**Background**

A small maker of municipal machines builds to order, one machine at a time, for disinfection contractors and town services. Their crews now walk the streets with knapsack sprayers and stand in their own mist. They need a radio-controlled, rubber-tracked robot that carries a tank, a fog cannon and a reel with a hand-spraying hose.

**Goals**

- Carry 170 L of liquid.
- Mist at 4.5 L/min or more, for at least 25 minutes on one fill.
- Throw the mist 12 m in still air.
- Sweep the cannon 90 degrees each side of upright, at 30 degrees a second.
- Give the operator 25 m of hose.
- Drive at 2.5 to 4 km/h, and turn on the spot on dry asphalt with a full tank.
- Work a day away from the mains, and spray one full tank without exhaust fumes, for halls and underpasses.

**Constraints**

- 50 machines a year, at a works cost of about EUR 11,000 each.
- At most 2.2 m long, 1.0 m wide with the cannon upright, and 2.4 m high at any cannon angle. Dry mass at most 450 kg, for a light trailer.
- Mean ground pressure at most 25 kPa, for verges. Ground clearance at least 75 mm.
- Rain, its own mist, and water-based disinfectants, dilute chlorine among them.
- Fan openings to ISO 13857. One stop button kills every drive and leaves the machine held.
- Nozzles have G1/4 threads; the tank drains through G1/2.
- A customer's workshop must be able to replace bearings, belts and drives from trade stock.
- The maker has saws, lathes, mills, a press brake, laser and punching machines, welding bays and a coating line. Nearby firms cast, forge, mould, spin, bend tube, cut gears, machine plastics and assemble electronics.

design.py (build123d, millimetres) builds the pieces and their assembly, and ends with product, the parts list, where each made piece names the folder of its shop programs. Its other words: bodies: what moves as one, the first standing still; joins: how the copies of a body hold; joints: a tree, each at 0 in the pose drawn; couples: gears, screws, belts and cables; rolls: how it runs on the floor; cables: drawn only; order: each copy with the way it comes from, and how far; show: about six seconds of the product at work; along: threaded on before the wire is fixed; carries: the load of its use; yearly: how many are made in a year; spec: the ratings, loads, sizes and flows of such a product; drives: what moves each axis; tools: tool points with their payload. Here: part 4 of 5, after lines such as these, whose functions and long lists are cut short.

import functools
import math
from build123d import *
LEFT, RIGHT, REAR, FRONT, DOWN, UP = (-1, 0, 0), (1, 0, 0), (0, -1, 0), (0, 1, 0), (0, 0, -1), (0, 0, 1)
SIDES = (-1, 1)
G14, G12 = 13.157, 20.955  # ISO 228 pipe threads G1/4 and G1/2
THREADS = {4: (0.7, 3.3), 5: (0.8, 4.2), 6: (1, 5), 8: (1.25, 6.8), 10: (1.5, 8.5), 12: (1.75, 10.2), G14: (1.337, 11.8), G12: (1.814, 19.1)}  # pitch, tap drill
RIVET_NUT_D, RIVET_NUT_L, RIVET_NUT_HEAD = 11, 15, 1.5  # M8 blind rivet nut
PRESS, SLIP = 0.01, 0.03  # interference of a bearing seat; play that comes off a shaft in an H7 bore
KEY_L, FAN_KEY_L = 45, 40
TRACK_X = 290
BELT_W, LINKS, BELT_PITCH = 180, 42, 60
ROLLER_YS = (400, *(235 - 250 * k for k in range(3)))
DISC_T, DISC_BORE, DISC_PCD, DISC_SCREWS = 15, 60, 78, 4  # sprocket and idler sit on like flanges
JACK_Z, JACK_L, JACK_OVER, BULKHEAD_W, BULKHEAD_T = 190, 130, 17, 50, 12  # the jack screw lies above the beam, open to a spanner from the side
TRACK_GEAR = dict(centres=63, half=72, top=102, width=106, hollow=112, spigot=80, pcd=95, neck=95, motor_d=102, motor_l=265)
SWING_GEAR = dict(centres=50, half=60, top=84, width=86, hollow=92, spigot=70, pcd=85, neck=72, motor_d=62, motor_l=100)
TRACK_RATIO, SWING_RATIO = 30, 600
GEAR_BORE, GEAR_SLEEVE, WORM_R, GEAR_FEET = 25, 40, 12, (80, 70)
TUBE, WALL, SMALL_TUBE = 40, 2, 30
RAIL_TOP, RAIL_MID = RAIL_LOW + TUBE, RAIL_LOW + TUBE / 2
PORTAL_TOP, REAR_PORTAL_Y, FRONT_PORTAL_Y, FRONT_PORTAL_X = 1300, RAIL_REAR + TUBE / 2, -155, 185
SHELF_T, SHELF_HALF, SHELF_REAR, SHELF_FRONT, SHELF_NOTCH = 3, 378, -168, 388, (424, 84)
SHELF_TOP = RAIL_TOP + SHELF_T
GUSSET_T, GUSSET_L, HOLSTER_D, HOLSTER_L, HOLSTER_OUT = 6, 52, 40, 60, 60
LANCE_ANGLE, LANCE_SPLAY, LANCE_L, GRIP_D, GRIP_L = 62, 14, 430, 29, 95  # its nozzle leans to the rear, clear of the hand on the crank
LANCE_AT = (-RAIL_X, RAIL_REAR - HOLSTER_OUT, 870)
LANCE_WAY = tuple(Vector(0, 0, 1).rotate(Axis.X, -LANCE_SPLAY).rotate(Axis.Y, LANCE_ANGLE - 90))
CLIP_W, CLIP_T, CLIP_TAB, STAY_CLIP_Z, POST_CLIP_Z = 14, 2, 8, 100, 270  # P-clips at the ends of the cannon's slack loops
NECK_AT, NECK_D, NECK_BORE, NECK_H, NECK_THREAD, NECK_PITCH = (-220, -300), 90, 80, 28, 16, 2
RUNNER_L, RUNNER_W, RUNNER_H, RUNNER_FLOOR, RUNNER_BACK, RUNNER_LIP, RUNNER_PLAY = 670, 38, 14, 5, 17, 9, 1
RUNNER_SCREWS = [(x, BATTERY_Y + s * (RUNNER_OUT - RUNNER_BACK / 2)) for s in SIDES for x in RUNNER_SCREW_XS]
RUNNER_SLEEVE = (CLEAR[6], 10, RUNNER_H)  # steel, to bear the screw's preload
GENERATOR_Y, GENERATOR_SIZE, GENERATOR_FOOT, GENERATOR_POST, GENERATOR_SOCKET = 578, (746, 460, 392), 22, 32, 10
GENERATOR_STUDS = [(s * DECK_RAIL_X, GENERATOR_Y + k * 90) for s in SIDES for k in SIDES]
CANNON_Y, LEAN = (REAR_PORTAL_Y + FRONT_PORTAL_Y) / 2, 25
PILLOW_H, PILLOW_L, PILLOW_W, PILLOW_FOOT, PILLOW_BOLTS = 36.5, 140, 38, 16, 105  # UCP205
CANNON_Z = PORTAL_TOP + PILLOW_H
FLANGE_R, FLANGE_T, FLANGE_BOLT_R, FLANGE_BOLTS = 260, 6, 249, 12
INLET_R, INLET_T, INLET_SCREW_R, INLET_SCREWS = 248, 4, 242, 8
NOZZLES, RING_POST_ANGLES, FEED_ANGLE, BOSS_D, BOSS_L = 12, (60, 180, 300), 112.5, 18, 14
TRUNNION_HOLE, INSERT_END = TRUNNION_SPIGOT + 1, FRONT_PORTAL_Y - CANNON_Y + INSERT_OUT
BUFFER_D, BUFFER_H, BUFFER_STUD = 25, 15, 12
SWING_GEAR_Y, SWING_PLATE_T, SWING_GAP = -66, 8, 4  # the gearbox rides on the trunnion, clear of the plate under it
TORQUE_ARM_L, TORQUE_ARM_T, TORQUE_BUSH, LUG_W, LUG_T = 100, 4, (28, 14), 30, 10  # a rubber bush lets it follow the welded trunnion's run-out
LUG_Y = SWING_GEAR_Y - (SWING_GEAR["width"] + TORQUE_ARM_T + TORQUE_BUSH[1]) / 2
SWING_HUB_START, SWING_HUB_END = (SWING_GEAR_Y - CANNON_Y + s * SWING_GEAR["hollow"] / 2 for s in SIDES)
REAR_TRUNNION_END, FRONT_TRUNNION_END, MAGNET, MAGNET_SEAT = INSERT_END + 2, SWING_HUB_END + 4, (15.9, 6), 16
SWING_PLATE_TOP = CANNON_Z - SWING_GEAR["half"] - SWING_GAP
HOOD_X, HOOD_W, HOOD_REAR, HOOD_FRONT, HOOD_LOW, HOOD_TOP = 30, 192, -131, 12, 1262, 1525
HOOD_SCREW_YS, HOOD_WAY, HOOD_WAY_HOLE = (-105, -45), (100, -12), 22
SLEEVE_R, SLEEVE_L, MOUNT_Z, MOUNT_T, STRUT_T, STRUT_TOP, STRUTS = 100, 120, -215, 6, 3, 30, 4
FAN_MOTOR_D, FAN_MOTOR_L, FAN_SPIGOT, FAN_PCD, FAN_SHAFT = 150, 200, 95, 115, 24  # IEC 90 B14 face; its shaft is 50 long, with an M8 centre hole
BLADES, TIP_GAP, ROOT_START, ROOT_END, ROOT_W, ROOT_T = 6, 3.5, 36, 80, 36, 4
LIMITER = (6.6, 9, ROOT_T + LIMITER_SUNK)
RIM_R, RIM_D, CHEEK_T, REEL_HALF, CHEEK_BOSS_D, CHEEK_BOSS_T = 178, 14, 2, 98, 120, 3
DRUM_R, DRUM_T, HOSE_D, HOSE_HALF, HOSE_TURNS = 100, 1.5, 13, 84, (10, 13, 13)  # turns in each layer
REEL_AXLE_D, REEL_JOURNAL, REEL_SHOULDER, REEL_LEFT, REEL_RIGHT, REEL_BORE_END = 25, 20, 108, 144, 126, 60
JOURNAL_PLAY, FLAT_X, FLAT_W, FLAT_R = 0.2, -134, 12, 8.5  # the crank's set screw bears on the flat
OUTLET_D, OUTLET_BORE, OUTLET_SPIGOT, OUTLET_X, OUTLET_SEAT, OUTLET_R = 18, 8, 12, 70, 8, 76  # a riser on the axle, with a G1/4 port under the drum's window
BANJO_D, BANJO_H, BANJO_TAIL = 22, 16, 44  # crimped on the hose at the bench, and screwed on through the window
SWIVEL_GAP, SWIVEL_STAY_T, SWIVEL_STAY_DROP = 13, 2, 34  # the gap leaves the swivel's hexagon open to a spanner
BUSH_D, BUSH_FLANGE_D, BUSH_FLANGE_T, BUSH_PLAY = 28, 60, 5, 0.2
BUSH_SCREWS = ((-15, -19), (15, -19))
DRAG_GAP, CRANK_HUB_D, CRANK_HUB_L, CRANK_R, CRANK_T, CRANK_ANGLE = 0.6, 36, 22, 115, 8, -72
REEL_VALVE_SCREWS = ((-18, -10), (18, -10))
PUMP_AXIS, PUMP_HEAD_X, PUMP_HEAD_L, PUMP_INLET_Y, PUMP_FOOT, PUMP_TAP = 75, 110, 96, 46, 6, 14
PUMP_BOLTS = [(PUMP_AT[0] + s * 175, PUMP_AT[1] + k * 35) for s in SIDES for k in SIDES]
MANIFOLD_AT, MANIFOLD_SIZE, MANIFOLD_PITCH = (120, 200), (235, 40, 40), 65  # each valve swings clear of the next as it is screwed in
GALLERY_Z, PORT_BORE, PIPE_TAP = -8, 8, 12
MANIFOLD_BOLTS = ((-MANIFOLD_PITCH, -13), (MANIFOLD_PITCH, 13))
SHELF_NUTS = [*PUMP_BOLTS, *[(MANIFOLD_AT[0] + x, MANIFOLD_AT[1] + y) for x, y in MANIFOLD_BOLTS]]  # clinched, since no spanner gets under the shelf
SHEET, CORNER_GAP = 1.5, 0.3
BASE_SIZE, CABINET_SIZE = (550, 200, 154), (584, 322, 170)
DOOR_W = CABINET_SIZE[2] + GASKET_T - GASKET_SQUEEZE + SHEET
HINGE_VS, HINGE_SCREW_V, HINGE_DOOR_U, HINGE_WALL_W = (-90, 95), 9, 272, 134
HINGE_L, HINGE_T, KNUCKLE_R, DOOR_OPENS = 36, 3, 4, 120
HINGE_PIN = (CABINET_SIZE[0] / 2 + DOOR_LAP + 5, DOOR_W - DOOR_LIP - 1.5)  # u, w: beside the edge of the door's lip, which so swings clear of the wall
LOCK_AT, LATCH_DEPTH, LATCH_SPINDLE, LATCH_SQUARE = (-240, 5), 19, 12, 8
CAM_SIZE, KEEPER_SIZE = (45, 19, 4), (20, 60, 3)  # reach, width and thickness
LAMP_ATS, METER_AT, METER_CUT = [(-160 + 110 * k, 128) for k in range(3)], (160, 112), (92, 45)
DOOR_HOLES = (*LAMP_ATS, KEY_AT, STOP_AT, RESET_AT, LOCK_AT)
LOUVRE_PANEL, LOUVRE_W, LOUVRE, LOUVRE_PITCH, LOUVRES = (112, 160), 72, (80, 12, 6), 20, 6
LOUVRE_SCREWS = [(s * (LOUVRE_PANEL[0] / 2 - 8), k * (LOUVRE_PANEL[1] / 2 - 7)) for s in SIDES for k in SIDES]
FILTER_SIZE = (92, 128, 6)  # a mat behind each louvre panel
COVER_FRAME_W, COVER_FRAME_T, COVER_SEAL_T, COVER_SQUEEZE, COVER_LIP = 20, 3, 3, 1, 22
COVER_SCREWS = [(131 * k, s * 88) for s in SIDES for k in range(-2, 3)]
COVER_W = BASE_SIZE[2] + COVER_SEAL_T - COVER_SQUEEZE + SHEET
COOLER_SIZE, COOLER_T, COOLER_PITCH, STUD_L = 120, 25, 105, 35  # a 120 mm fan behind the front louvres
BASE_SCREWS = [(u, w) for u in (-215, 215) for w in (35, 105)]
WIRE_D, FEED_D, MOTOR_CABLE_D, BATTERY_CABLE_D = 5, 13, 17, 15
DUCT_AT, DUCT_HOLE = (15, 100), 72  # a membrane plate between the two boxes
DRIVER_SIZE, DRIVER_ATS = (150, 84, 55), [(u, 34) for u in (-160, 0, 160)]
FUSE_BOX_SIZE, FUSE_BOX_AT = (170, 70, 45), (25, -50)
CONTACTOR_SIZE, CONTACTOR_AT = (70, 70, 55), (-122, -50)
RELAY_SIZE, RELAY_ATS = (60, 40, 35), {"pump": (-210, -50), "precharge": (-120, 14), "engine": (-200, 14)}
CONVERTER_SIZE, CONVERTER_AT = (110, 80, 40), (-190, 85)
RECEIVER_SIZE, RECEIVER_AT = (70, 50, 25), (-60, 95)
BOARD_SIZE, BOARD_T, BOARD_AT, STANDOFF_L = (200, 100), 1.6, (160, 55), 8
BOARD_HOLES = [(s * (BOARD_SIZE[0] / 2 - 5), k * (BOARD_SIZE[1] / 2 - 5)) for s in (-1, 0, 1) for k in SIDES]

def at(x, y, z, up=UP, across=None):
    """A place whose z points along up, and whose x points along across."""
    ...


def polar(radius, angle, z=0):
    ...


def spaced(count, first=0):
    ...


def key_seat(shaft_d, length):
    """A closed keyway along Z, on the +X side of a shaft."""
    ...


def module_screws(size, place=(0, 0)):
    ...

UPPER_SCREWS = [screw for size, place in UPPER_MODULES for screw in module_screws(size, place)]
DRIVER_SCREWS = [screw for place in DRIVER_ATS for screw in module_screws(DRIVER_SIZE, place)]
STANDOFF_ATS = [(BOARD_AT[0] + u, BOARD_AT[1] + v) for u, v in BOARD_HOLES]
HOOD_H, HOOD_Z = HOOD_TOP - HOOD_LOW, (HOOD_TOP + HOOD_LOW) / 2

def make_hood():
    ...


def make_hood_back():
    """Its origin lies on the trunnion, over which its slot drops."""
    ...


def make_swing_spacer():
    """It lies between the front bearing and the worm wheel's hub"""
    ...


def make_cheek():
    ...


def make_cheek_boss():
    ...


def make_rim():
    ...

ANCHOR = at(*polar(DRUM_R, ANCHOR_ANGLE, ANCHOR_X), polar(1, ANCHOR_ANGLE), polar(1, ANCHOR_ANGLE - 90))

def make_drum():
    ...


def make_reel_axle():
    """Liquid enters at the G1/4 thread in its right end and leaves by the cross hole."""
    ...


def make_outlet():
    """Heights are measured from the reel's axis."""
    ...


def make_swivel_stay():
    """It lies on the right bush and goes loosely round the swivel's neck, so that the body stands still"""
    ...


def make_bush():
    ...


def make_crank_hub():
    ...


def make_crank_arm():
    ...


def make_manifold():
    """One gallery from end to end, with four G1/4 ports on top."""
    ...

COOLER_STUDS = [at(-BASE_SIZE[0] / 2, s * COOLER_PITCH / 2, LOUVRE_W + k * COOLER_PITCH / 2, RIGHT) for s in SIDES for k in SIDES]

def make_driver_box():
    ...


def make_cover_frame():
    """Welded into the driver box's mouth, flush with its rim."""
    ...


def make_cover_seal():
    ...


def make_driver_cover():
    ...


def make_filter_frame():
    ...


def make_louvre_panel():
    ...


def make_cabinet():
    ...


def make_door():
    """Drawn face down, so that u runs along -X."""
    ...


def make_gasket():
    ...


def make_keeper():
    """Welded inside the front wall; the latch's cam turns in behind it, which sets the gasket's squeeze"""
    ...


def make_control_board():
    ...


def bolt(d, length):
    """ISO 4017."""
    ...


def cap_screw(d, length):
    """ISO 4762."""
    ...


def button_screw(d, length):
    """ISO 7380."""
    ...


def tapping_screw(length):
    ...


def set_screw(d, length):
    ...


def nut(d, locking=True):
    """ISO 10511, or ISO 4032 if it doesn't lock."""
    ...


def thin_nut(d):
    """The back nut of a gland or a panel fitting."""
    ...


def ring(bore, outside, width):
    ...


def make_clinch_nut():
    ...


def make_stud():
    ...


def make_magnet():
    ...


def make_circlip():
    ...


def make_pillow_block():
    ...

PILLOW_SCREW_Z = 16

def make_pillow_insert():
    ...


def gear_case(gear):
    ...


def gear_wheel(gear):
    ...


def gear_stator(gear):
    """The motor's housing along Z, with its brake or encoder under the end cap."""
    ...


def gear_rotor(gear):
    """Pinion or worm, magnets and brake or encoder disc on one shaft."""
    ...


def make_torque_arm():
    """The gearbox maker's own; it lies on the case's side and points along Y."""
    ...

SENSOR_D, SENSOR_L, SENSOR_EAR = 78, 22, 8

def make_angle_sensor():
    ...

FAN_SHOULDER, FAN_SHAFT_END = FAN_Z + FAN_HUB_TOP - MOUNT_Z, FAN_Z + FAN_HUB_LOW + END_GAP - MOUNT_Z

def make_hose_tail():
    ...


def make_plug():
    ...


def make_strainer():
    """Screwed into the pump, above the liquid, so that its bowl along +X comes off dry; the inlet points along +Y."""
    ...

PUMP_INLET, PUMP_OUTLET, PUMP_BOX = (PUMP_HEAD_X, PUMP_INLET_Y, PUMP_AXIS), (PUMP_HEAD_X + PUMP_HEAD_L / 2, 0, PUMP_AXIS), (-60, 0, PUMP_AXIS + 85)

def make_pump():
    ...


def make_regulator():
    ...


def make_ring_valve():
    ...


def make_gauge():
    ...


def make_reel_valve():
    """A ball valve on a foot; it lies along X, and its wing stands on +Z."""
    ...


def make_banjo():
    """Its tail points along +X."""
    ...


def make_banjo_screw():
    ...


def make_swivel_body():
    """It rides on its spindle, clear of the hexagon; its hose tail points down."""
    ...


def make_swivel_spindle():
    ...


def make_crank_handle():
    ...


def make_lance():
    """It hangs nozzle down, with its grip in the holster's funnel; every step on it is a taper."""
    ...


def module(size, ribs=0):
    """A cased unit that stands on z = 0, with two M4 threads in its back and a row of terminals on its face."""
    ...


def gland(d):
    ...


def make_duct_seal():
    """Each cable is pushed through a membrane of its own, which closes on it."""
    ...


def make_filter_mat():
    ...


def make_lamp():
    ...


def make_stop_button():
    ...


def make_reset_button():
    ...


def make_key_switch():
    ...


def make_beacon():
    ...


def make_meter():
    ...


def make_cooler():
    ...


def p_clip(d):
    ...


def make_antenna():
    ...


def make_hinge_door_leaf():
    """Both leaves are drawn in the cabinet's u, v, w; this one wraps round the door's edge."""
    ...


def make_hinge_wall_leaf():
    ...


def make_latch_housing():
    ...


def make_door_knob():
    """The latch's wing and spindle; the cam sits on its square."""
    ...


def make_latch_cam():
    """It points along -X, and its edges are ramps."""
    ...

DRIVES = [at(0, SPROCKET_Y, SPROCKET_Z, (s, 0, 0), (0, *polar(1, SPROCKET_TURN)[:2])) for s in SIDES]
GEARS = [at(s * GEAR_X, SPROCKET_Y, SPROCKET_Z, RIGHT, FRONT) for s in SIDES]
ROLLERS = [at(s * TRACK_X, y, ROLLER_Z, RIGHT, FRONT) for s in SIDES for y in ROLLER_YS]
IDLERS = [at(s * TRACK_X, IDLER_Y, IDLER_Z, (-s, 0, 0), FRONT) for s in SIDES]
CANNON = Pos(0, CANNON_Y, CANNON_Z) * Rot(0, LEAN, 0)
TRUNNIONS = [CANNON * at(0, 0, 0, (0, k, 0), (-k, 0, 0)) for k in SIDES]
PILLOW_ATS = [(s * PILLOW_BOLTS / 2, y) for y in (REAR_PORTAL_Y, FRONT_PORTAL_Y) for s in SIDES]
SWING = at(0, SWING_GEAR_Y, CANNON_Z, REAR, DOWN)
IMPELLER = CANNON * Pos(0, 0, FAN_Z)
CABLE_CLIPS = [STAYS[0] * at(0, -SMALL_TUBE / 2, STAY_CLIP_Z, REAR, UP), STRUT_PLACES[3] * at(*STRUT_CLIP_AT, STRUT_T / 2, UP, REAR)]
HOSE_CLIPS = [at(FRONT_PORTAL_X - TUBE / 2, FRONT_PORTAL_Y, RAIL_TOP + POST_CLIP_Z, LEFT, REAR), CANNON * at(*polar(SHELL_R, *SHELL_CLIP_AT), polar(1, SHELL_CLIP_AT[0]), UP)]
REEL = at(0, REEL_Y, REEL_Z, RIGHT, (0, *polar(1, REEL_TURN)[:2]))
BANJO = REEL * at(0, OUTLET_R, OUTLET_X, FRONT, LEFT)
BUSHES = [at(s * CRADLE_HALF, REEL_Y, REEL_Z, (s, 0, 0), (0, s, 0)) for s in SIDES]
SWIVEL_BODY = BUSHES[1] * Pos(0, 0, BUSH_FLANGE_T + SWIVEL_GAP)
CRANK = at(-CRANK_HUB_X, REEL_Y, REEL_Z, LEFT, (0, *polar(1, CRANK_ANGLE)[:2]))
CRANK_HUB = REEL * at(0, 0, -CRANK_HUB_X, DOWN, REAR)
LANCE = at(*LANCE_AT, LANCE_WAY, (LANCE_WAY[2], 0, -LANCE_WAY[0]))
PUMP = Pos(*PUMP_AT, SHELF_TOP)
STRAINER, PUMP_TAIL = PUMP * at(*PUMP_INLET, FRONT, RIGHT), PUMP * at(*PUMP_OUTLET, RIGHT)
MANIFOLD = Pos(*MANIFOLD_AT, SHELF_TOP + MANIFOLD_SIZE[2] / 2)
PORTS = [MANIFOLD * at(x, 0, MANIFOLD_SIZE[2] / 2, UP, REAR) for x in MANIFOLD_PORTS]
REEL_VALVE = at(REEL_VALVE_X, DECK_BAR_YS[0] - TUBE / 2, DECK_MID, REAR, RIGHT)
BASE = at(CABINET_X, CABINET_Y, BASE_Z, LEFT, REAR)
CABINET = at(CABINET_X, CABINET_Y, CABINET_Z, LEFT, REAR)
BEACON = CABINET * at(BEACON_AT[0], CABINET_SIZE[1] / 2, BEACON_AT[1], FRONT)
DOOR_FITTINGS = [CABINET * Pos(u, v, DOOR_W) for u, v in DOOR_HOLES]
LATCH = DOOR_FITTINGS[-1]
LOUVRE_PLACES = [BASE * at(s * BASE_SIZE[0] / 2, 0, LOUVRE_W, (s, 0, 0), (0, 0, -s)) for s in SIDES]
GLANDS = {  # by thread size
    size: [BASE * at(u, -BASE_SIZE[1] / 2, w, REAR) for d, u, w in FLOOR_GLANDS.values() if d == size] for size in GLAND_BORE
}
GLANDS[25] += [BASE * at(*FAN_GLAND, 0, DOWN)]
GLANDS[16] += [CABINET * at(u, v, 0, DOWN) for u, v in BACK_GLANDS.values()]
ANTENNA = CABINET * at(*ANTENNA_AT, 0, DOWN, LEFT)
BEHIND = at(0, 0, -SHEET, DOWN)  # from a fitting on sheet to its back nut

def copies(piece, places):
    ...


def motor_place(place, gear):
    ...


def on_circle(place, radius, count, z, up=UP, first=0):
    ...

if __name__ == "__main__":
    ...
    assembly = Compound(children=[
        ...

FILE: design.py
        *copies(tapping_screw(9.5), [clip * Pos(0, 0, CLIP_T) for clip in (CABLE_CLIPS[0], *HOSE_CLIPS)]),  # Clip screw
        CABLE_CLIPS[1] * Pos(0, 0, CLIP_T) * button_screw(4, 12),  # Strut screw-1
        CABLE_CLIPS[1] * at(0, 0, -STRUT_T, DOWN) * nut(4),  # Strut nut-1

        *copies(make_pillow_block(), [at(0, y, CANNON_Z, (0, k, 0), (-k, 0, 0)) for k, y in zip(SIDES, (REAR_PORTAL_Y, FRONT_PORTAL_Y))]),  # Pillow block
        *copies(make_pillow_insert(), [pin * Pos(0, 0, FRONT_PORTAL_Y - CANNON_Y) for pin in TRUNNIONS]),  # Pillow insert
        *copies(set_screw(6, 6), [pin * at(0, (GEAR_BORE - SLIP) / 2 + 6, FRONT_PORTAL_Y - CANNON_Y + PILLOW_SCREW_Z, FRONT) for pin in TRUNNIONS]),  # Insert screw
        *copies(bolt(12, 75), [Pos(x, y, PORTAL_TOP + PILLOW_FOOT) for x, y in PILLOW_ATS]),  # Pillow bolt
        *copies(nut(12), [at(x, y, PORTAL_TOP - TUBE, DOWN) for x, y in PILLOW_ATS]),  # Pillow nut
        TRUNNIONS[1] * Pos(0, 0, SWING_GEAR_Y - CANNON_Y) * key_seat(GEAR_BORE, KEY_L),  # Key-5
        TRUNNIONS[1] * Pos(0, 0, INSERT_END) * make_swing_spacer(),  # Swing spacer-1
        TRUNNIONS[1] * Pos(0, 0, SWING_HUB_END) * make_circlip(),  # Circlip-1
        SWING * gear_case(SWING_GEAR),  # Swing gearbox-1
        TRUNNIONS[1] * Pos(0, 0, SWING_GEAR_Y - CANNON_Y) * gear_wheel(SWING_GEAR),  # Swing worm wheel-1
        motor_place(SWING, SWING_GEAR) * gear_stator(SWING_GEAR),  # Swing stator-1
        motor_place(SWING, SWING_GEAR) * gear_rotor(SWING_GEAR),  # Swing rotor-1
        SWING * Pos(0, 0, SWING_GEAR["width"] / 2) * make_torque_arm(),  # Torque arm-1
        *copies(cap_screw(8, 16), on_circle(SWING, SWING_GEAR["pcd"] / 2, 4, SWING_GEAR["width"] / 2 + TORQUE_ARM_T)),  # Torque arm screw
        at(TORQUE_ARM_L, LUG_Y + TORQUE_BUSH[1], CANNON_Z, FRONT, RIGHT) * bolt(10, 25),  # Torque bolt-1
        TRUNNIONS[1] * Pos(0, 0, FRONT_TRUNNION_END - MAGNET[1]) * make_magnet(),  # Magnet-1
        SWING * at(0, 0, -SWING_GEAR["width"] / 2, DOWN, RIGHT) * make_angle_sensor(),  # Angle sensor-1
        *copies(cap_screw(8, 20), on_circle(SWING, SWING_GEAR["pcd"] / 2, 2, -SWING_GEAR["width"] / 2 - SENSOR_EAR, DOWN)),  # Sensor screw
        at(HOOD_X, HOOD_FRONT, HOOD_Z, REAR, RIGHT) * make_hood(),  # Hood-1
        at(0, HOOD_REAR, CANNON_Z, REAR, RIGHT) * make_hood_back(),  # Hood back-1
        *copies(button_screw(4, 8), [at(HOOD_X + s * HOOD_W / 2, y, SWING_PLATE_TOP - SWING_PLATE_T / 2, (s, 0, 0)) for s in SIDES for y in HOOD_SCREW_YS]),  # Hood screw

        REEL * make_reel_axle(),  # Reel axle-1
        REEL * make_drum(),  # Drum-1
        REEL * at(0, 0, OUTLET_X, FRONT) * make_outlet(),  # Outlet-1
        BANJO * make_banjo(),  # Banjo-1
        BANJO * Pos(0, 0, BANJO_H) * make_banjo_screw(),  # Banjo screw-1
        REEL * ANCHOR * p_clip(HOSE_D),  # Hose clip-3
        REEL * ANCHOR * Pos(0, 0, CLIP_T) * tapping_screw(9.5),  # Clip screw-4
        *copies(make_cheek(), [REEL * at(0, 0, s * REEL_HALF, (0, 0, s), RIGHT) for s in SIDES]),  # Cheek
        *copies(make_cheek_boss(), [REEL * at(0, 0, s * (REEL_HALF + CHEEK_T), (0, 0, s)) for s in SIDES]),  # Cheek boss
        *copies(make_rim(), [REEL * at(0, 0, s * (REEL_HALF + CHEEK_T / 2), (0, 0, s), RIGHT) for s in SIDES]),  # Rim
        *copies(make_bush(), BUSHES),  # Bush
        *copies(cap_screw(4, 12), [bush * Pos(x, y, BUSH_FLANGE_T + over) for bush, over in zip(BUSHES, (0, SWIVEL_STAY_T)) for x, y in BUSH_SCREWS]),  # Bush screw
        REEL * Pos(0, 0, REEL_RIGHT) * make_swivel_spindle(),  # Swivel spindle-1
        SWIVEL_BODY * make_swivel_body(),  # Swivel body-1
        BUSHES[1] * Pos(0, 0, BUSH_FLANGE_T) * make_swivel_stay(),  # Swivel stay-1
        BUSHES[0] * Pos(0, 0, BUSH_FLANGE_T) * ring(21, 37, 0.5),  # Drag washer-1
        CRANK_HUB * make_crank_hub(),  # Crank hub-1
        CRANK * Pos(0, 0, CRANK_HUB_L) * make_crank_arm(),  # Crank arm-1
        CRANK * Pos(CRANK_R, 0, CRANK_HUB_L + CRANK_T) * make_crank_handle(),  # Crank handle-1
        CRANK_HUB * at(-FLAT_R - 8, 0, CRANK_HUB_L / 2 - 1, LEFT) * set_screw(6, 8),  # Crank screw-1
        LANCE * make_lance(),  # Lance-1
        REEL_VALVE * make_reel_valve(),  # Reel valve-1
        *copies(tapping_screw(9.5), [REEL_VALVE * Pos(x, y, 3) for x, y in REEL_VALVE_SCREWS]),  # Valve screw

        PUMP * make_pump(),  # Pump-1
        STRAINER * make_strainer(),  # Strainer-1
        *copies(cap_screw(6, 16), [Pos(x, y, SHELF_TOP + PUMP_FOOT) for x, y in PUMP_BOLTS]),  # Pump screw
        MANIFOLD * make_manifold(),  # Manifold-1
        *copies(cap_screw(6, 50), [MANIFOLD * Pos(x, y, MANIFOLD_SIZE[2] / 2) for x, y in MANIFOLD_BOLTS]),  # Manifold screw
        *copies(make_clinch_nut(), [at(x, y, RAIL_TOP, DOWN) for x, y in SHELF_NUTS]),  # Shelf nut
        *copies(make_hose_tail(), [MANIFOLD * at(MANIFOLD_SIZE[0] / 2, 0, GALLERY_Z, RIGHT), PORTS[0], PUMP_TAIL]),  # Hose tail
        MANIFOLD * at(-MANIFOLD_SIZE[0] / 2, 0, GALLERY_Z, LEFT) * make_plug(),  # Plug-1
        PORTS[1] * make_regulator(),  # Regulator-1
        PORTS[2] * make_ring_valve(),  # Ring valve-1
        PORTS[3] * Rot(0, 0, 90) * make_gauge(),  # Gauge-1

        BASE * make_driver_box(),  # Driver box-1
        BASE * Pos(0, 0, BASE_SIZE[2] - COVER_FRAME_T) * make_cover_frame(),  # Cover frame-1
        *copies(make_filter_frame(), LOUVRE_PLACES),  # Filter frame
        *copies(make_filter_mat(), LOUVRE_PLACES),  # Filter mat
        *copies(make_louvre_panel(), [place * Pos(0, 0, FILTER_SIZE[2]) for place in LOUVRE_PLACES]),  # Louvre panel
        *copies(tapping_screw(16), [place * Pos(x, y, FILTER_SIZE[2] + SHEET) for place in LOUVRE_PLACES for x, y in LOUVRE_SCREWS]),  # Louvre screw
        *copies(make_stud(), [BASE * stud for stud in COOLER_STUDS]),  # Cooler stud
        BASE * at(SHEET - BASE_SIZE[0] / 2, 0, LOUVRE_W, RIGHT, UP) * make_cooler(),  # Cooler-1
        *copies(nut(4), [BASE * stud * Pos(0, 0, SHEET + COOLER_T) for stud in COOLER_STUDS]),  # Cooler nut
        BASE * make_driver_cover(),  # Driver cover-1
        BASE * Pos(0, 0, COVER_W - SHEET - COVER_SEAL_T) * make_cover_seal(),  # Cover seal-1
        *copies(button_screw(4, 8), [BASE * Pos(u, v, COVER_W) for u, v in COVER_SCREWS]),  # Cover screw
        *copies(make_clinch_nut(), [BASE * at(u, SHEET - BASE_SIZE[1] / 2, w, FRONT) for u, w in BASE_SCREWS]),  # Clinch nut
        *copies(cap_screw(6, 12), [BASE * at(u, -BASE_SIZE[1] / 2 - SHELF_T, w, REAR) for u, w in BASE_SCREWS]),  # Cabinet screw
        CABINET * make_cabinet(),  # Cabinet-1
        CABINET * at(DUCT_AT[0], SHEET - CABINET_SIZE[1] / 2, DUCT_AT[1], FRONT, RIGHT) * make_duct_seal(),  # Duct seal-1
        CABINET * at(0, 0, DOOR_W, DOWN, LEFT) * make_door(),  # Door-1
        CABINET * at(0, 0, DOOR_W - SHEET, DOWN, LEFT) * make_gasket(),  # Gasket-1
        *copies(make_hinge_door_leaf(), [CABINET * Pos(0, v, 0) for v in HINGE_VS]),  # Door leaf
        *copies(make_hinge_wall_leaf(), [CABINET * Pos(0, v, 0) for v in HINGE_VS]),  # Wall leaf
        *copies(tapping_screw(9.5), [CABINET * Pos(HINGE_DOOR_U, v + s * HINGE_SCREW_V, DOOR_W + HINGE_T) for v in HINGE_VS for s in SIDES]),  # Hinge screw
        *copies(tapping_screw(9.5), [CABINET * at(CABINET_SIZE[0] / 2 + HINGE_T, v + s * HINGE_SCREW_V, HINGE_WALL_W, RIGHT) for v in HINGE_VS for s in SIDES]),  # Hinge screw
        CABINET * Pos(SHEET - CABINET_SIZE[0] / 2, LOCK_AT[1], DOOR_W - LATCH_DEPTH) * make_keeper(),  # Keeper-1
        LATCH * make_latch_housing(),  # Latch housing-1
        LATCH * make_door_knob(),  # Door knob-1
        LATCH * Pos(0, 0, -LATCH_DEPTH - CAM_SIZE[2]) * make_latch_cam(),  # Latch cam-1
        LATCH * at(0, 0, -LATCH_DEPTH - CAM_SIZE[2], DOWN) * bolt(6, 10),  # Cam screw-1
        *copies(make_lamp(), DOOR_FITTINGS[:3]),  # Lamp
        DOOR_FITTINGS[3] * make_key_switch(),  # Key switch-1
        DOOR_FITTINGS[4] * make_stop_button(),  # Stop button-1
        DOOR_FITTINGS[5] * make_reset_button(),  # Reset button-1
        CABINET * Pos(*METER_AT, DOOR_W) * make_meter(),  # Meter-1
        BEACON * make_beacon(),  # Beacon-1
        *copies(thin_nut(22), [place * BEHIND for place in (*DOOR_FITTINGS, BEACON)]),  # Panel nut
        *copies(gland(16), GLANDS[16]),  # Small gland
        *copies(gland(25), GLANDS[25]),  # Motor gland
        ANTENNA * make_antenna(),  # Antenna-1
        *copies(thin_nut(16), [place * BEHIND for place in (*GLANDS[16], ANTENNA)]),  # Small gland nut
        *copies(thin_nut(25), [place * BEHIND for place in GLANDS[25]]),  # Motor gland nut
        *copies(module(DRIVER_SIZE, 14), [BASE * Pos(u, v, SHEET) for u, v in DRIVER_ATS]),  # Motor driver
        CABINET * Pos(*FUSE_BOX_AT, SHEET) * module(FUSE_BOX_SIZE),  # Fuse box-1
        CABINET * Pos(*CONTACTOR_AT, SHEET) * module(CONTACTOR_SIZE),  # Contactor-1
        *copies(module(RELAY_SIZE), [CABINET * Pos(u, v, SHEET) for u, v in RELAY_ATS.values()]),  # Relay
        CABINET * Pos(*CONVERTER_AT, SHEET) * module(CONVERTER_SIZE, 12),  # Converter-1
        CABINET * Pos(*RECEIVER_AT, SHEET) * module(RECEIVER_SIZE),  # Receiver-1
        *copies(button_screw(4, 8), [*[BASE * at(u, v, 0, DOWN) for u, v in DRIVER_SCREWS], *[CABINET * at(u, v, 0, DOWN) for u, v in UPPER_SCREWS]]),  # Module screw
        *copies(ring(3, 4.2, STANDOFF_L), [CABINET * Pos(u, v) for u, v in STANDOFF_ATS]),  # Standoff
        CABINET * Pos(*BOARD_AT, STANDOFF_L) * make_control_board(),  # Control board-1
        *copies(cap_screw(3, 6), [CABINET * Pos(u, v, STANDOFF_L + BOARD_T) for u, v in STANDOFF_ATS]),  # Board screw
    ])


# ==== The product

S235, S355, DC01, C45, STAINLESS = "mild steel S235", "structural steel S355", "steel DC01", "steel C45", "stainless steel 304"
FREE_STEEL, SHAFT_STEEL, AL_SHEET, AL_BAR = "free-cutting steel 11SMnPb30", "alloy steel 42CrMo4", "aluminium 5052-H32", "aluminium 6061-T6"
BEARING_STEEL, ACETAL, PP, EPDM, FOAM = "bearing steel 100Cr6", "acetal (POM)", "PP", "rubber EPDM", "foam"
CHASSIS_PAINT, FRAME_PAINT, BARREL_PAINT, COLLAR_PAINT, TANK_PAINT = "#2b2b2b paint", "#7b7b7b paint", "#d2d2d2 paint", "#a2a2a2 paint", "#c4c4c4 paint"
ZINC, BLACK, RUBBER = "zinc steel", "black plastic", "black rubber"


def made(material, finish, *names):
    return {name: {"folder": name.lower().replace(" ", "_"), "material": material, "finish": finish} for name in names}


def standard(size, *names):
    return {name: {"bought": size} for name in names}


def bought(name, finish, material, grams, *threads):
    return {"bought": name, "finish": finish, "material": material, "grams": grams, **({"threads": list(threads)} if threads else {})}


def thread(male, d, start, end, pitch=None):
    return {"male": male, "d": d, "pitch": pitch or THREADS[d][0], "from": list(start), "to": list(end)}


def stub(d, length=10, pitch=None):
    return thread(True, d, (0, 0, 0), (0, 0, -length), pitch)


def gear_threads(gear):
    face = [thread(False, 8, polar(gear["pcd"] / 2, a, s * gear["width"] / 2), polar(gear["pcd"] / 2, a, s * (gear["width"] / 2 - 14))) for s in SIDES for a in spaced(4)]
    feet = [(s * GEAR_FEET[0] / 2, k * GEAR_FEET[1] / 2) for s in SIDES for k in SIDES]
    return face + [thread(False, 8, (gear["half"], y, z), (gear["half"] - 14, y, z)) for y, z in feet]


def unit(name, size, finish, grams):
    return bought(name, finish, "aluminium A380", grams, *[thread(False, 4, (u, v, 0), (u, v, 9)) for u, v in module_screws(size)])


def back_nut(d):
    return bought(f"back nut M{d}x1.5", BLACK, "PA6", 4, thread(False, d, (0, 0, 0), (0, 0, 5), 1.5))


def each(name, *numbers):
    """The copies of a piece: each("Post", 4) is all four, each("Post", 3, 4) the third to the fourth."""
    return [f"{name}-{k}" for k in range(numbers[0] if len(numbers) > 1 else 1, numbers[-1] + 1)]


def share(name, k, count):
    """The k-th lot of count copies."""
    return each(name, (k - 1) * count + 1, k * count)


def joined(how, ones, others):
    """Each of ones to each of others."""
    return [[a, b, how] for a in ([ones] if isinstance(ones, str) else ones) for b in ([others] if isinstance(others, str) else others)]


def paired(how, ones, others):
    return [[a, b, how] for a, b in zip(ones, others)]


def put(names, way=None, travel=40):
    step = {"put": [names] if isinstance(names, str) else list(names)}
    return {**step, "from": list(way), "travel": travel} if way else step


def along(names, *moves):
    return {**put(names), "path": [list(move) for move in moves]}


def group(name, *steps):
    return {"group": name, "steps": list(steps)}


def way_of(place, direction=UP):
    return tuple(round(v, 6) for v in (place * Pos(*direction)).position - place.position)


def point_of(place, *point):
    return tuple(round(v, 3) for v in (place * Pos(*point)).position)


def scaled(way, length):
    return tuple(length * v for v in way)


MOUTH, TAIL = way_of(CANNON), way_of(CANNON, DOWN)
HANDS = ((1, "left", LEFT), (2, "right", RIGHT))
TRACK_DRIVE = "helical-hypoid gearbox size 63, 30:1, 200 N m, with brushless motor 48 V 1.5 kW 3000 rpm, Hall sensors and 24 V 12 W spring-applied brake"
SWING_DRIVE = "worm gearbox size 50, 60:1, with 10:1 planetary stage and DC motor 24 V 50 W 3000 rpm"
FAN_MOTOR = "brushless motor 48 V 2.2 kW 2800 rpm IP65 with Hall sensors, IEC 90 B14"
GENERATOR = "petrol generator 48 V DC 3.5 kW, with remote stop input"
WHEEL_BALLS, SHAFT_BALLS = (f"ball bearing {size}-2RS, with two contact seals, greased for life" for size in (6204, 6205))
DOOR_LATCH, BANJO_SET = "quarter-turn latch M22 with wing knob and O-ring, IP65", "banjo G1/4 x 8 with hollow screw, two seals and crimp ferrule"
PILLOW, SWIVEL, HINGE = "pillow block UCP205", "hose reel swivel G1/4, 40 bar, FKM seal", f"screw-on cabinet hinge 36 mm with seals, stop at {DOOR_OPENS} degrees"
LOCKED = " with locking patch"  # DIN 267-28, on screws that turn or shake
AIMED = "adjustable, with lock nut and O-ring"  # ISO 1179-3, on fittings that must point one way

PIECES = {
    **made(S235, CHASSIS_PAINT, "Bulkhead", "Axle tube", "Riser", "Motor plate", "Tie", "Deck bar", "Bearer", "Deck rail", "Deck plate", "Post seat", "Fork leg", "Fork back",
           "Idler", "Deck sleeve"),
    **made(S235, "#454545 paint", "Beam"),
    **made(C45, CHASSIS_PAINT, "Roller", "Idler hub", "Sprocket", "Sprocket hub", "Bearing carrier"),
    **made(C45, ZINC, "Roller axle", "Idler axle"),
    **made(FREE_STEEL, ZINC, "Spacer", "Swing spacer"),
    **made(S235, ZINC, "End washer", "Fan washer", "Post shim"),
    **made(SHAFT_STEEL, ZINC, "Drive shaft"),
    **made(S235, FRAME_PAINT, "Bumper", "Reel post", "Cradle", "Top rail", "Cross bar", "Post", "Brace", "Portal post", "Rear portal bar", "Front portal bar", "Stay",
           "Shelf", "Swing plate", "Lug", "Stop arm", "Gusset", "Holster", "Cheek boss", "Rim", "Crank hub", "Crank arm", "Bumper sleeve", "Post sleeve", "Wide sleeve",
           "Cover frame", "Keeper"),
    **made(DC01, FRAME_PAINT, "Hood", "Hood back", "Cheek", "Drum", "Driver box", "Driver cover", "Louvre panel", "Cabinet", "Door"),
    **made(STAINLESS, TANK_PAINT, "Tank floor", "Tank rear", "Tank front", "Tank roof", "Skid"),
    **made(STAINLESS, "stainless steel", "Baffle", "Socket", "Neck", "Nozzle ring", "Boss", "Ring post", "Reel axle", "Outlet", "Manifold", "Fork shim", "Swivel stay"),
    **made(DC01, BARREL_PAINT, "Shell", "Sleeve"),
    **made(S235, BARREL_PAINT, "Trunnion pad", "Strut", "Motor mount"),
    **made(S235, COLLAR_PAINT, "Flange", "Inlet ring"),
    **made(S355, FRAME_PAINT, "Rear trunnion", "Front trunnion"),
    **made(S355, ZINC, "Handle"),
    **made(AL_SHEET, BARREL_PAINT, "Cone"),
    **made(AL_SHEET, COLLAR_PAINT, "Collar", "Cone flange", "Mouth grille"),
    **made(AL_BAR, "aluminium", "Fan hub"),
    **made("PA6-GF30", BLACK, "Blade"),
    **made(ACETAL, BLACK, "Bush", "Runner"),
    **made(PP, "#6e6e6e plastic", "Filter frame"),
    **made(EPDM, RUBBER, "Rubbing strip"),
    **made(FOAM, RUBBER, "Gasket", "Cover seal"),
    **made("FR4", "green", "Control board"),

    **standard("ISO4017 M6x10" + LOCKED, "Cam screw"),
    **standard("ISO4017 M6x14" + LOCKED, "Flange bolt"),
    **standard("ISO4017 M8x16" + LOCKED, "Fork bolt"),
    **standard("ISO4017 M8x20" + LOCKED, "Battery bolt", "Fan bolt"),
    **standard("ISO4017 M8x50 A2" + LOCKED, "Tank bolt"),
    **standard("ISO4017 M8x85 A2", "Bumper bolt"),
    **standard("ISO4017 M10x20" + LOCKED, "Axle bolt"),
    **standard("ISO4017 M10x25" + LOCKED, "End bolt", "Torque bolt"),
    **standard("ISO4017 M12x75", "Pillow bolt"),
    **standard("ISO4017 M12x110", "Post bolt"),
    **standard(f"ISO4017 M12x{JACK_L}", "Jack screw"),
    **standard("ISO4762 M3x6" + LOCKED, "Board screw"),
    **standard("ISO4762 M4x12" + LOCKED, "Bush screw"),
    **standard("ISO4762 M6x12 A2" + LOCKED, "Ring screw", "Cabinet screw"),
    **standard("ISO4762 M6x16" + LOCKED, "Pump screw"),
    **standard("ISO4762 M6x20" + LOCKED, "Blade screw"),
    **standard("ISO4762 M6x50 A2" + LOCKED, "Manifold screw"),
    **standard("ISO4762 M8x16" + LOCKED, "Fan motor screw", "Torque arm screw"),
    **standard("ISO4762 M8x20" + LOCKED, "Sensor screw"),
    **standard("ISO4762 M8x25" + LOCKED, "Idler screw", "Sprocket screw"),
    **standard("ISO4762 M8x30" + LOCKED, "Carrier screw"),
    **standard("ISO7380 M4x8" + LOCKED, "Guard screw", "Hood screw", "Cover screw"),
    **standard("ISO7380 M4x8" + LOCKED + " and O-ring under the head", "Module screw"),
    **standard("ISO7380 M4x12", "Strut screw"),
    **standard("ISO7380 M6x25" + LOCKED, "Runner screw"),
    **standard("ISO4026 M6x6" + LOCKED, "Insert screw"),
    **standard("ISO4026 M6x8" + LOCKED, "Crank screw"),
    **standard("TAPPING 4.2x9.5", "Valve screw", "Hinge screw", "Clip screw"),
    **standard("TAPPING 4.2x16", "Louvre screw"),
    **standard("ISO4032 M10", "Handle nut"),
    **standard("ISO4032 M12", "Jack nut"),
    **standard("ISO10511 M4", "Strut nut", "Cooler nut"),
    **standard("ISO7040 M8", "Bumper nut", "Deck nut"),
    **standard("ISO7040 M10", "Handle lock nut"),
    **standard("ISO7040 M12", "Post nut", "Pillow nut"),
    **standard("ISO7089 M6", "Blade washer", "Flange washer", "Runner washer"),
    **standard("ISO7089 M8", "Fork washer", "Battery washer"),
    **standard("ISO7089 M12", "Post washer"),
    **standard("CLINCH M6", "Clinch nut", "Shelf nut", "Runner nut"),
    **standard(f"STUD M4x{STUD_L}", "Cooler stud"),
    **standard(f"STANDOFF M3x{STANDOFF_L}", "Standoff"),

    "Belt": bought(f"rubber track belt {BELT_W} x {BELT_PITCH} x {LINKS} with steel inserts and cords", RUBBER, "rubber NR", 13000),
    "Wheel bearing inner": bought(WHEEL_BALLS, "steel", BEARING_STEEL, 40),
    "Wheel bearing outer": bought(WHEEL_BALLS, "steel", BEARING_STEEL, 70),
    "Shaft bearing inner": bought(SHAFT_BALLS, "steel", BEARING_STEEL, 48),
    "Shaft bearing outer": bought(SHAFT_BALLS, "steel", BEARING_STEEL, 82),
    "Track gearbox": bought(TRACK_DRIVE, CHASSIS_PAINT, "aluminium A380", 4800, *gear_threads(TRACK_GEAR)),
    "Track output gear": bought(TRACK_DRIVE, "steel", C45, 1700),
    "Track stator": bought(TRACK_DRIVE, CHASSIS_PAINT, "aluminium A380", 7000),
    "Track rotor": bought(TRACK_DRIVE, "steel", C45, 3500),
    "Swing gearbox": bought(SWING_DRIVE, "aluminium", "aluminium A380", 2400, *gear_threads(SWING_GEAR)),
    "Swing worm wheel": bought(SWING_DRIVE, "steel", C45, 900),
    "Swing stator": bought(SWING_DRIVE, CHASSIS_PAINT, "aluminium A380", 900),
    "Swing rotor": bought(SWING_DRIVE, "steel", C45, 700),
    "Torque arm": bought(f"torque arm for size 50, {TORQUE_ARM_L} mm, with rubber bush", ZINC, S235, 260),
    "Buffer": bought(f"rubber buffer {BUFFER_D} x {BUFFER_H} with stud M8", RUBBER, "rubber NR", 20, stub(8, BUFFER_STUD)),
    "Rivet nut": bought("blind rivet nut M8, knurled", ZINC, S235, 6, thread(False, 8, (0, 0, RIVET_NUT_HEAD), (0, 0, -RIVET_NUT_L))),
    "Guard": bought(f"welded wire fan guard, flat, {2 * INLET_SCREW_R} mm bolt circle", "black paint", S235, 560),
    "Fan stator": bought(FAN_MOTOR, CHASSIS_PAINT, "aluminium A380", 8000, *[thread(False, 8, polar(FAN_PCD / 2, a), polar(FAN_PCD / 2, a, 14)) for a in spaced(4, 45)]),
    "Fan rotor": bought(FAN_MOTOR, "steel", C45, 4000, thread(False, 8, (0, 0, FAN_SHAFT_END), (0, 0, FAN_SHAFT_END + 19))),
    "Key": bought(f"parallel key DIN 6885 A 8 x 7 x {KEY_L}", "steel", C45, 19),
    "Fan key": bought(f"parallel key DIN 6885 A 8 x 7 x {FAN_KEY_L}", "steel", C45, 17),
    "Drag washer": {**bought("wave spring washer 21 x 37 x 0.5, three waves, 1.4 mm free, 270 N/mm", "stainless steel", "stainless spring steel 301", 3), "flexible": True},
    "Limiter": bought(f"dowel sleeve M6, {LIMITER[1]} h8 x {LIMITER[2]}", ZINC, S235, 2),
    "Runner sleeve": bought(f"spacer sleeve M6, {RUNNER_SLEEVE[1]} x {RUNNER_H}", ZINC, S235, 5),
    "Circlip": {**bought("circlip DIN 471 25 x 1.2", "blackened steel", "spring steel", 2), "flexible": True},
    "Pillow block": bought(PILLOW, "#404040 paint", "cast iron", 650),
    "Pillow insert": bought(PILLOW, "steel", BEARING_STEEL, 150, thread(False, 6, (0, 19, PILLOW_SCREW_Z), (0, GEAR_BORE / 2, PILLOW_SCREW_Z))),
    "Magnet": bought("diametral magnet 6 x 3 in a brass carrier 16 x 6", "brass", "brass C360", 10),
    "Angle sensor": bought("magnetic angle sensor 5 V, 360 degrees, IP67", BLACK, "PA6-GF30", 110),
    "Battery": bought("LiFePO4 battery 48 V 80 Ah in a steel case with handles, with 200 A BMS, thermistor, protection and breaker", TANK_PAINT, DC01, 42000),
    "Generator frame": bought(GENERATOR, "#3a3a3a paint", S235, 7000, *[thread(True, 8, (x, y - GENERATOR_Y, -30), (x, y - GENERATOR_Y, -54)) for x, y in GENERATOR_STUDS]),
    "Generator casing": bought(GENERATOR, "#bebebe paint", DC01, 30000),
    "Generator panel": bought(GENERATOR, "#808080 plastic", "ABS", 600),
    "Fuel tank": bought(GENERATOR, TANK_PAINT, DC01, 2400),
    "Pump": bought("diaphragm pump with motor 48 V 400 W, 8 L/min at 20 bar, FKM valves", CHASSIS_PAINT, "PP-GF30", 8500,
                   thread(False, G12, PUMP_INLET, (PUMP_HEAD_X, PUMP_INLET_Y - PUMP_TAP, PUMP_AXIS)), thread(False, G14, PUMP_OUTLET, (PUMP_OUTLET[0] - PUMP_TAP, 0, PUMP_AXIS))),
    "Strainer": bought(f"suction strainer 80 mesh G1/2 x 13, {AIMED}, with hose clip", BLACK, PP, 220, stub(G12)),
    "Regulator": bought(f"bypass pressure regulator G1/4, 5 to 20 bar, {AIMED}", BLACK, "PP-GF30", 160, stub(G14)),
    "Ring valve": bought(f"solenoid valve G1/4, 24 V 8 W, 25 bar, FKM, {AIMED}", BLACK, STAINLESS, 300, stub(G14)),
    "Gauge": bought("pressure gauge 63 mm, 25 bar, G1/4, with profile seal for aiming", "stainless steel", STAINLESS, 200, stub(G14)),
    "Reel valve": bought("ball valve with foot and hose tails 8 mm, 25 bar", "#404040 plastic", "PP-GF30", 120),

    "Nozzle": bought("hollow-cone mist nozzle G1/4 with seal, 0.42 L/min at 15 bar", "stainless steel", "stainless steel 316", 32, stub(G14)),
    "Hose tail": bought("hose tail G1/4 x 8 with seal and crimp ferrule", "stainless steel", STAINLESS, 24, stub(G14)),
    "Plug": bought("blanking plug G1/4 with seal", "stainless steel", STAINLESS, 20, stub(G14)),
    "Elbow": bought(f"elbow hose tail G1/2 x 8, {AIMED}, with hose clip", "#505050 plastic", PP, 18, stub(G12)),
    "Suction elbow": bought(f"elbow hose tail G1/2 x 13, {AIMED}, with hose clip", "#505050 plastic", PP, 20, stub(G12)),
    "Drain plug": bought("drain plug G1/2 with seal", "#505050 plastic", PP, 28, stub(G12, 12)),
    "Float switch": bought("level switch G1/2 with seal, 24 V", BLACK, PP, 35, stub(G12)),
    "Filler cap": bought("vented filler cap M90x2", BLACK, PP, 80, thread(False, NECK_D, (0, 0, 2 - NECK_THREAD), (0, 0, 0), NECK_PITCH)),
    "Banjo": bought(BANJO_SET, "stainless steel", STAINLESS, 40),
    "Banjo screw": bought(BANJO_SET, "stainless steel", STAINLESS, 32, thread(True, G14, (0, 0, -BANJO_H), (0, 0, -BANJO_H - 10))),
    "Swivel body": bought(SWIVEL, "stainless steel", STAINLESS, 200),
    "Swivel spindle": bought(SWIVEL, "stainless steel", STAINLESS, 35, stub(G14)),
    "Crank handle": bought("revolving handle M8 x 70", "#707070 plastic", "PA6", 45, stub(8, CRANK_T)),
    "Lance": bought(f"spray lance {LANCE_L + HOLSTER_L // 2 + GRIP_L} mm with trigger valve", "#b4b4b4 plastic", "PP-GF30", 450),
    "Rail plug": bought("ribbed tube end plug 40 x 40", "#5a5a5a plastic", "LDPE", 9),
    "Axle tube plug": bought("ribbed tube end plug 60 x 30", "#454545 plastic", "LDPE", 10),
    "Grommet": bought("grommet 28 x 20 for 2 mm sheet", RUBBER, "rubber EPDM", 4),
    "Shelf grommet": bought("grommet 28 x 20 for 3 mm sheet", RUBBER, "rubber EPDM", 5),
    "Plate grommet": bought("grommet 22 x 14 for 8 mm plate", RUBBER, "rubber EPDM", 4),
    "Cable clip": bought(f"rubber-lined P-clip {MOTOR_CABLE_D} mm", ZINC, DC01, 9),
    "Hose clip": bought(f"rubber-lined P-clip {HOSE_D} mm", ZINC, DC01, 8),
    "Duct seal": bought(f"membrane cable entry plate for a {DUCT_HOLE} mm hole, IP66", RUBBER, "rubber EPDM", 35),
    "Filter mat": bought(f"washable mist filter mat G3, {FILTER_SIZE[0]} x {FILTER_SIZE[1]}", "#404040 plastic", "polyester fleece", 3),
    "Small gland": bought("cable gland M16x1.5 for 4 to 8 mm", BLACK, "PA6", 8, stub(16, pitch=1.5)),
    "Motor gland": bought("cable gland M25x1.5 for 13 to 18 mm", BLACK, "PA6", 14, stub(25, pitch=1.5)),
    "Small gland nut": back_nut(16),
    "Motor gland nut": back_nut(25),
    "Panel nut": back_nut(22),
    "Door leaf": bought(HINGE, "chrome", "zinc", 40),
    "Wall leaf": bought(HINGE, "chrome", "zinc", 25),
    "Latch housing": bought(DOOR_LATCH, "chrome", "zinc", 45, stub(22, 14, 1.5)),
    "Door knob": bought(DOOR_LATCH, "chrome", "zinc", 70, thread(False, 6, (0, 0, 0.5 - LATCH_DEPTH - CAM_SIZE[2]), (0, 0, 12 - LATCH_DEPTH - CAM_SIZE[2]))),
    "Latch cam": bought(f"cam {CAM_SIZE[0]} mm for an {LATCH_SQUARE} mm square", ZINC, S235, 25),
    "Lamp": bought("pilot lamp 22 mm, 24 V 0.5 W", "#d8d8d8 plastic", "PC", 20, stub(22, 14, 1.5)),
    "Key switch": bought("main switch 22 mm, 48 V 10 A", "#d0d0d0 plastic", "PA6", 45, stub(22, 14, 1.5)),
    "Stop button": bought("emergency stop button 22 mm, latching, NC, 24 V 10 A", "#9a9a9a plastic", "PA6", 50, stub(22, 14, 1.5)),
    "Reset button": bought("push button 22 mm, NO, IP65", "#606060 plastic", "PA6", 30, stub(22, 14, 1.5)),
    "Meter": bought("battery meter 96 x 48, 48 V, snap-in", "#d0d0d0 plastic", "ABS", 90),
    "Beacon": bought("LED beacon 24 V 3 W, with seal", "#8c8c8c plastic", "PC", 220, stub(22, 14, 1.5)),
    "Cooler": bought("fan 120 x 120 x 25, 24 V 3 W, IP55", BLACK, "PBT-GF30", 150),
    "Antenna": bought("whip antenna 2.4 GHz, M16", BLACK, "ABS", 30, stub(16, pitch=1.5)),
    "Motor driver": unit("brushless motor driver 48 V, 60 A, 100 A peak, potted, with current limit, isolated enable, tacho and alarm", DRIVER_SIZE, "#303030 paint", 850),
    "Fuse box": unit("fuse box with 200 A main fuse, unswitched 10 A control fuse, fused precharge resistor, four switched branch fuses and minus bar", FUSE_BOX_SIZE, BLACK, 600),
    "Contactor": unit("DC contactor 48 V 200 A, coil 24 V 4 W", CONTACTOR_SIZE, "#d0d0d0 plastic", 500),
    "Relay": unit("changeover relay 48 V DC 20 A, coil 24 V 1.5 W", RELAY_SIZE, BLACK, 90),
    "Converter": unit("DC converter 48 V to 24 V, 10 A", CONVERTER_SIZE, "aluminium", 500),
    "Receiver": unit("radio receiver 2.4 GHz, 5 V, with fail-safe", RECEIVER_SIZE, BLACK, 60),
}

WHEELS = len(ROLLERS) + len(IDLERS)
BODIES = {
    "frame": [],
    **{f"{hand} sprocket": [f"{name}-{k}" for name in ("Drive shaft", "Track output gear", "Shaft bearing inner", "Sprocket hub", "Sprocket")]
       + share("End washer", k, 2) + share("End bolt", k, 2) + share("Key", k, 2) + share("Sprocket screw", k, DISC_SCREWS) for k, hand, _ in HANDS},
    **{f"{hand} rotor": [f"Track rotor-{k}"] for k, hand, _ in HANDS},
    **{f"{hand} idler": [f"Idler-{k}", f"Idler hub-{k}", *share("Idler screw", k, DISC_SCREWS), *share("Wheel bearing outer", len(ROLLERS) + k, 2)] for k, hand, _ in HANDS},
    **{f"roller {k}": [f"Roller-{k}", *share("Wheel bearing outer", k, 2)] for k in range(1, len(ROLLERS) + 1)},
    "cannon": ["Shell-1", "Flange-1", "Inlet ring-1", *each("Trunnion pad", 2), "Rear trunnion-1", "Front trunnion-1", "Stop arm-1", *each("Strut", STRUTS), "Sleeve-1", "Motor mount-1",
               "Grommet-4", "Fan stator-1", *each("Fan motor screw", 4), "Guard-1", *each("Guard screw", INLET_SCREWS), "Cone flange-1", "Cone-1", "Collar-1", "Mouth grille-1", *each("Handle", 2),
               *each("Flange bolt", FLANGE_BOLTS), "Nozzle ring-1", *each("Boss", NOZZLES + 1), *each("Ring post", 3), *each("Ring screw", 3), *each("Nozzle", NOZZLES),
               "Hose tail-1", *each("Pillow insert", 2), *each("Insert screw", 2), "Key-5", "Swing spacer-1", "Circlip-1", "Swing worm wheel-1", "Magnet-1",
               *each("Flange washer", FLANGE_BOLTS), *each("Handle nut", 4), *each("Handle lock nut", 4), "Cable clip-2", "Strut screw-1", "Strut nut-1", "Hose clip-2", "Clip screw-3"],
    "swing rotor": ["Swing rotor-1"],
    "fan": ["Fan rotor-1", "Fan key-1", "Fan hub-1", *each("Blade", BLADES), *each("Limiter", 2 * BLADES), *each("Blade washer", 2 * BLADES),
            *each("Blade screw", 2 * BLADES), "Fan washer-1", "Fan bolt-1"],
    "reel": ["Reel axle-1", "Drum-1", "Outlet-1", *each("Cheek", 2), *each("Cheek boss", 2), *each("Rim", 2), "Swivel spindle-1", "Drag washer-1",
             "Banjo-1", "Banjo screw-1", "Hose clip-3", "Clip screw-4", "Crank hub-1", "Crank arm-1", "Crank handle-1", "Crank screw-1"],
    "lance": ["Lance-1"],
    "door": ["Door-1", "Gasket-1", *each("Lamp", 3), "Key switch-1", "Stop button-1", "Reset button-1", "Meter-1", "Latch housing-1", *each("Panel nut", len(DOOR_HOLES)),
             *each("Door leaf", 2), *each("Hinge screw", 4)],
    "door knob": ["Door knob-1", "Latch cam-1", "Cam screw-1"],
}

RAIL_PAIRS = [f"Deck rail-{k}" for k in (1, 1, 2, 2)]
JOINS = [
    # Chassis, MIG welded
    *paired("weld", each("Beam", 2), each("Bulkhead", 2)), *joined("weld", "Axle tube-1", each("Bulkhead", 2)), *joined("weld", each("Beam", 2), each("Axle tube", 2)),
    *paired("weld", each("Tie", 2), each("Beam", 2)), *paired("weld", each("Tie", 2), each("Motor plate", 2)),
    *joined("weld", each("Riser", 2), ["Axle tube-1", "Bearer-1"]), *joined("weld", each("Motor plate", 2), ["Axle tube-2", "Bearer-2", "Bearer-3"]),
    *joined("weld", each("Deck rail", 2), [*each("Deck bar", 3), *each("Bearer", 3), "Deck plate-1"]),
    *paired("weld", each("Deck sleeve", 12), [*[f"Deck bar-{k}" for k in (1, 2, 1, 2, 1, 3, 1, 3)], *RAIL_PAIRS]), *paired("weld", each("Post seat", 4), RAIL_PAIRS),
    *paired("weld", each("Post sleeve", 8), [*RAIL_PAIRS, *2 * ["Rear portal bar-1"], *2 * ["Front portal bar-1"]]), *paired("weld", each("Wide sleeve", 4), each("Post", 4)),
    *[join for k in (1, 2) for join in joined("weld", f"Fork back-{k}", share("Fork leg", k, 2))],
    *joined("weld", "Bumper-1", [*each("Bumper sleeve", 4), "Reel post-1"]), ["Reel post-1", "Cradle-1", "weld"],
    # Upper frame, MIG welded
    *joined("weld", each("Top rail", 2), [*each("Cross bar", 2), "Shelf-1"]), *joined("weld", "Shelf-1", each("Cross bar", 2)),
    *[join for k in (1, 2) for join in (
        *joined("weld", f"Top rail-{k}", [*share("Post", k, 2), f"Brace-{k}", f"Portal post-{k}"]), [f"Post-{2 * k - 1}", f"Brace-{k}", "weld"],
        *joined("weld", f"Stay-{k}", [f"Portal post-{k}", "Rear portal bar-1"]), [f"Portal post-{k}", "Rear portal bar-1", "weld"],
        *joined("weld", f"Portal post-{k + 2}", ["Cross bar-1", "Front portal bar-1"]))],
    *joined("weld", "Swing plate-1", ["Front portal bar-1", "Lug-1"]), *joined("weld", "Gusset-1", ["Portal post-1", "Holster-1"]),
    # Tank, TIG welded
    *joined("weld", ["Tank rear-1", "Tank front-1"], ["Tank floor-1", "Tank roof-1"]), *joined("weld", "Tank rear-1", ["Tank front-1", "Baffle-1", "Socket-6"]),
    *joined("weld", "Tank floor-1", ["Baffle-1", *each("Skid", 2)]), *joined("weld", "Tank front-1", each("Socket", 5)), ["Tank roof-1", "Neck-1", "weld"],
    ["Rubbing strip-1", "Tank rear-1", "glue"],
    # Cannon: the housing is MIG welded, cone and nozzle ring TIG welded
    *joined("weld", "Shell-1", ["Flange-1", "Inlet ring-1", *each("Trunnion pad", 2), *each("Strut", STRUTS)]), *joined("weld", "Sleeve-1", ["Motor mount-1", *each("Strut", STRUTS)]),
    *paired("weld", each("Trunnion pad", 2), ["Rear trunnion-1", "Front trunnion-1"]), ["Front trunnion-1", "Stop arm-1", "weld"],
    *joined("weld", "Cone-1", ["Cone flange-1", "Collar-1"]), ["Collar-1", "Mouth grille-1", "weld"],
    *joined("weld", "Nozzle ring-1", [*each("Boss", NOZZLES + 1), *each("Ring post", 3)]), ["Magnet-1", "Front trunnion-1", "glue"],
    # Reel, hood and cabinet, TIG welded
    *joined("weld", "Reel axle-1", ["Outlet-1", *each("Cheek boss", 2)]), *joined("weld", "Drum-1", each("Cheek", 2)),
    *paired("weld", each("Cheek", 2), each("Cheek boss", 2)), *paired("weld", each("Cheek", 2), each("Rim", 2)), ["Crank hub-1", "Crank arm-1", "weld"],
    ["Hood-1", "Hood back-1", "weld"], ["Cabinet-1", "Keeper-1", "weld"], *joined("weld", "Driver box-1", ["Cabinet-1", "Cover frame-1"]),
    ["Gasket-1", "Door-1", "glue"], ["Cover seal-1", "Driver cover-1", "glue"], ["Meter-1", "Door-1", "snap"], ["Duct seal-1", "Cabinet-1", "press"],
    # Bearings, plugs and clinch parts
    *[join for k, wheel in enumerate([*each("Roller", len(ROLLERS)), *each("Idler hub", 2)], 1) for join in joined("press", wheel, share("Wheel bearing outer", k, 2))],
    *paired("press", each("Drive shaft", 2), each("Shaft bearing inner", 2)), *paired("press", each("Bearing carrier", 2), each("Shaft bearing outer", 2)),
    *paired("press", each("Axle tube plug", 4), 2 * each("Axle tube", 2)),
    *paired("press", each("Rail plug", 8), [f"{rail}-{k}" for rail in ("Deck rail", "Top rail") for k in (1, 1, 2, 2)]),
    *joined("press", "Driver box-1", [*each("Clinch nut", 4), *each("Cooler stud", 4)]), *joined("press", "Shelf-1", each("Shelf nut", len(SHELF_NUTS))),
    *joined("press", "Cabinet-1", each("Standoff", len(BOARD_HOLES))), *joined("press", "Deck plate-1", each("Runner nut", len(RUNNER_SCREWS))),
    *joined("crimp", "Deck rail-2", each("Rivet nut", 2)), *joined("crimp", "Front portal bar-1", each("Rivet nut", 3, 4)),
]


def hinge(name, place, direction=RIGHT, on="frame", **more):
    return {"name": name, "type": "hinge", "on": on, "moves": more.pop("moves", name), "at": list(place.position), "axis": list(direction), **more}


JOINTS = [
    *[hinge(f"{hand} sprocket", DRIVES[k - 1] * Pos(0, 0, TRACK_X)) for k, hand, _ in HANDS],
    *[hinge(f"{hand} rotor", motor_place(GEARS[k - 1], TRACK_GEAR), FRONT) for k, hand, _ in HANDS],
    *[hinge(f"{hand} idler", IDLERS[k - 1]) for k, hand, _ in HANDS],
    *[hinge(f"roller {k}", place) for k, place in enumerate(ROLLERS, 1)],
    hinge("swing", CANNON, FRONT, moves="cannon", range=[-90 - LEAN, 90 - LEAN]),  # from level on the left, over the top, to level on the right
    hinge("swing rotor", motor_place(SWING, SWING_GEAR), UP),
    hinge("fan", IMPELLER, MOUTH, on="cannon"),
    hinge("reel", REEL, holds_by=["Drag washer-1", "Bush-1"]),
    {"name": "lance", "type": "slide", "on": "frame", "moves": "lance", "at": list(LANCE_AT), "axis": list(LANCE_WAY), "range": [0, LANCE_L + HOLSTER_L], "loose": True},
    hinge("door", CABINET * Pos(HINGE_PIN[0], 0, HINGE_PIN[1]), UP, range=[0, DOOR_OPENS], holds_by="hand", after={"door knob": 90}),
    hinge("door knob", LATCH, LEFT, on="door", range=[0, 90], holds_by=["Door knob-1", "Latch housing-1"]),
]

COUPLES = [
    *[{"follows": f"{hand} rotor", "drive": f"{hand} sprocket", "ratio": TRACK_RATIO, "between": [f"Track rotor-{k}", f"Track output gear-{k}"], "unit": True} for k, hand, _ in HANDS],
    {"follows": "swing rotor", "drive": "swing", "ratio": SWING_RATIO, "between": ["Swing rotor-1", "Swing worm wheel-1"], "unit": True},
    *[{"follows": f"{hand} idler", "drive": f"{hand} sprocket", "between": [f"Idler-{k}", f"Sprocket-{k}"], "belt": f"Belt-{k}"} for k, hand, _ in HANDS],
    *[{"follows": roller.lower().replace("-", " "), "drive": f"{hand} sprocket", "between": [roller, f"Sprocket-{k}"], "belt": f"Belt-{k}"}
      for k, hand, _ in HANDS for roller in share("Roller", k, len(ROLLER_YS))],
]


def wheel_steps(k, axle):
    """The axle goes in, then a bearing and a spacer from each side."""
    ends = zip((2 * k - 1, 2 * k), (RIGHT, LEFT) if k == WHEELS else (LEFT, RIGHT))
    return [put(axle, RIGHT, 120), *[step for n, way in ends for step in (put([f"Wheel bearing inner-{n}", f"Wheel bearing outer-{n}"], way), put(f"Spacer-{n}", way))]]
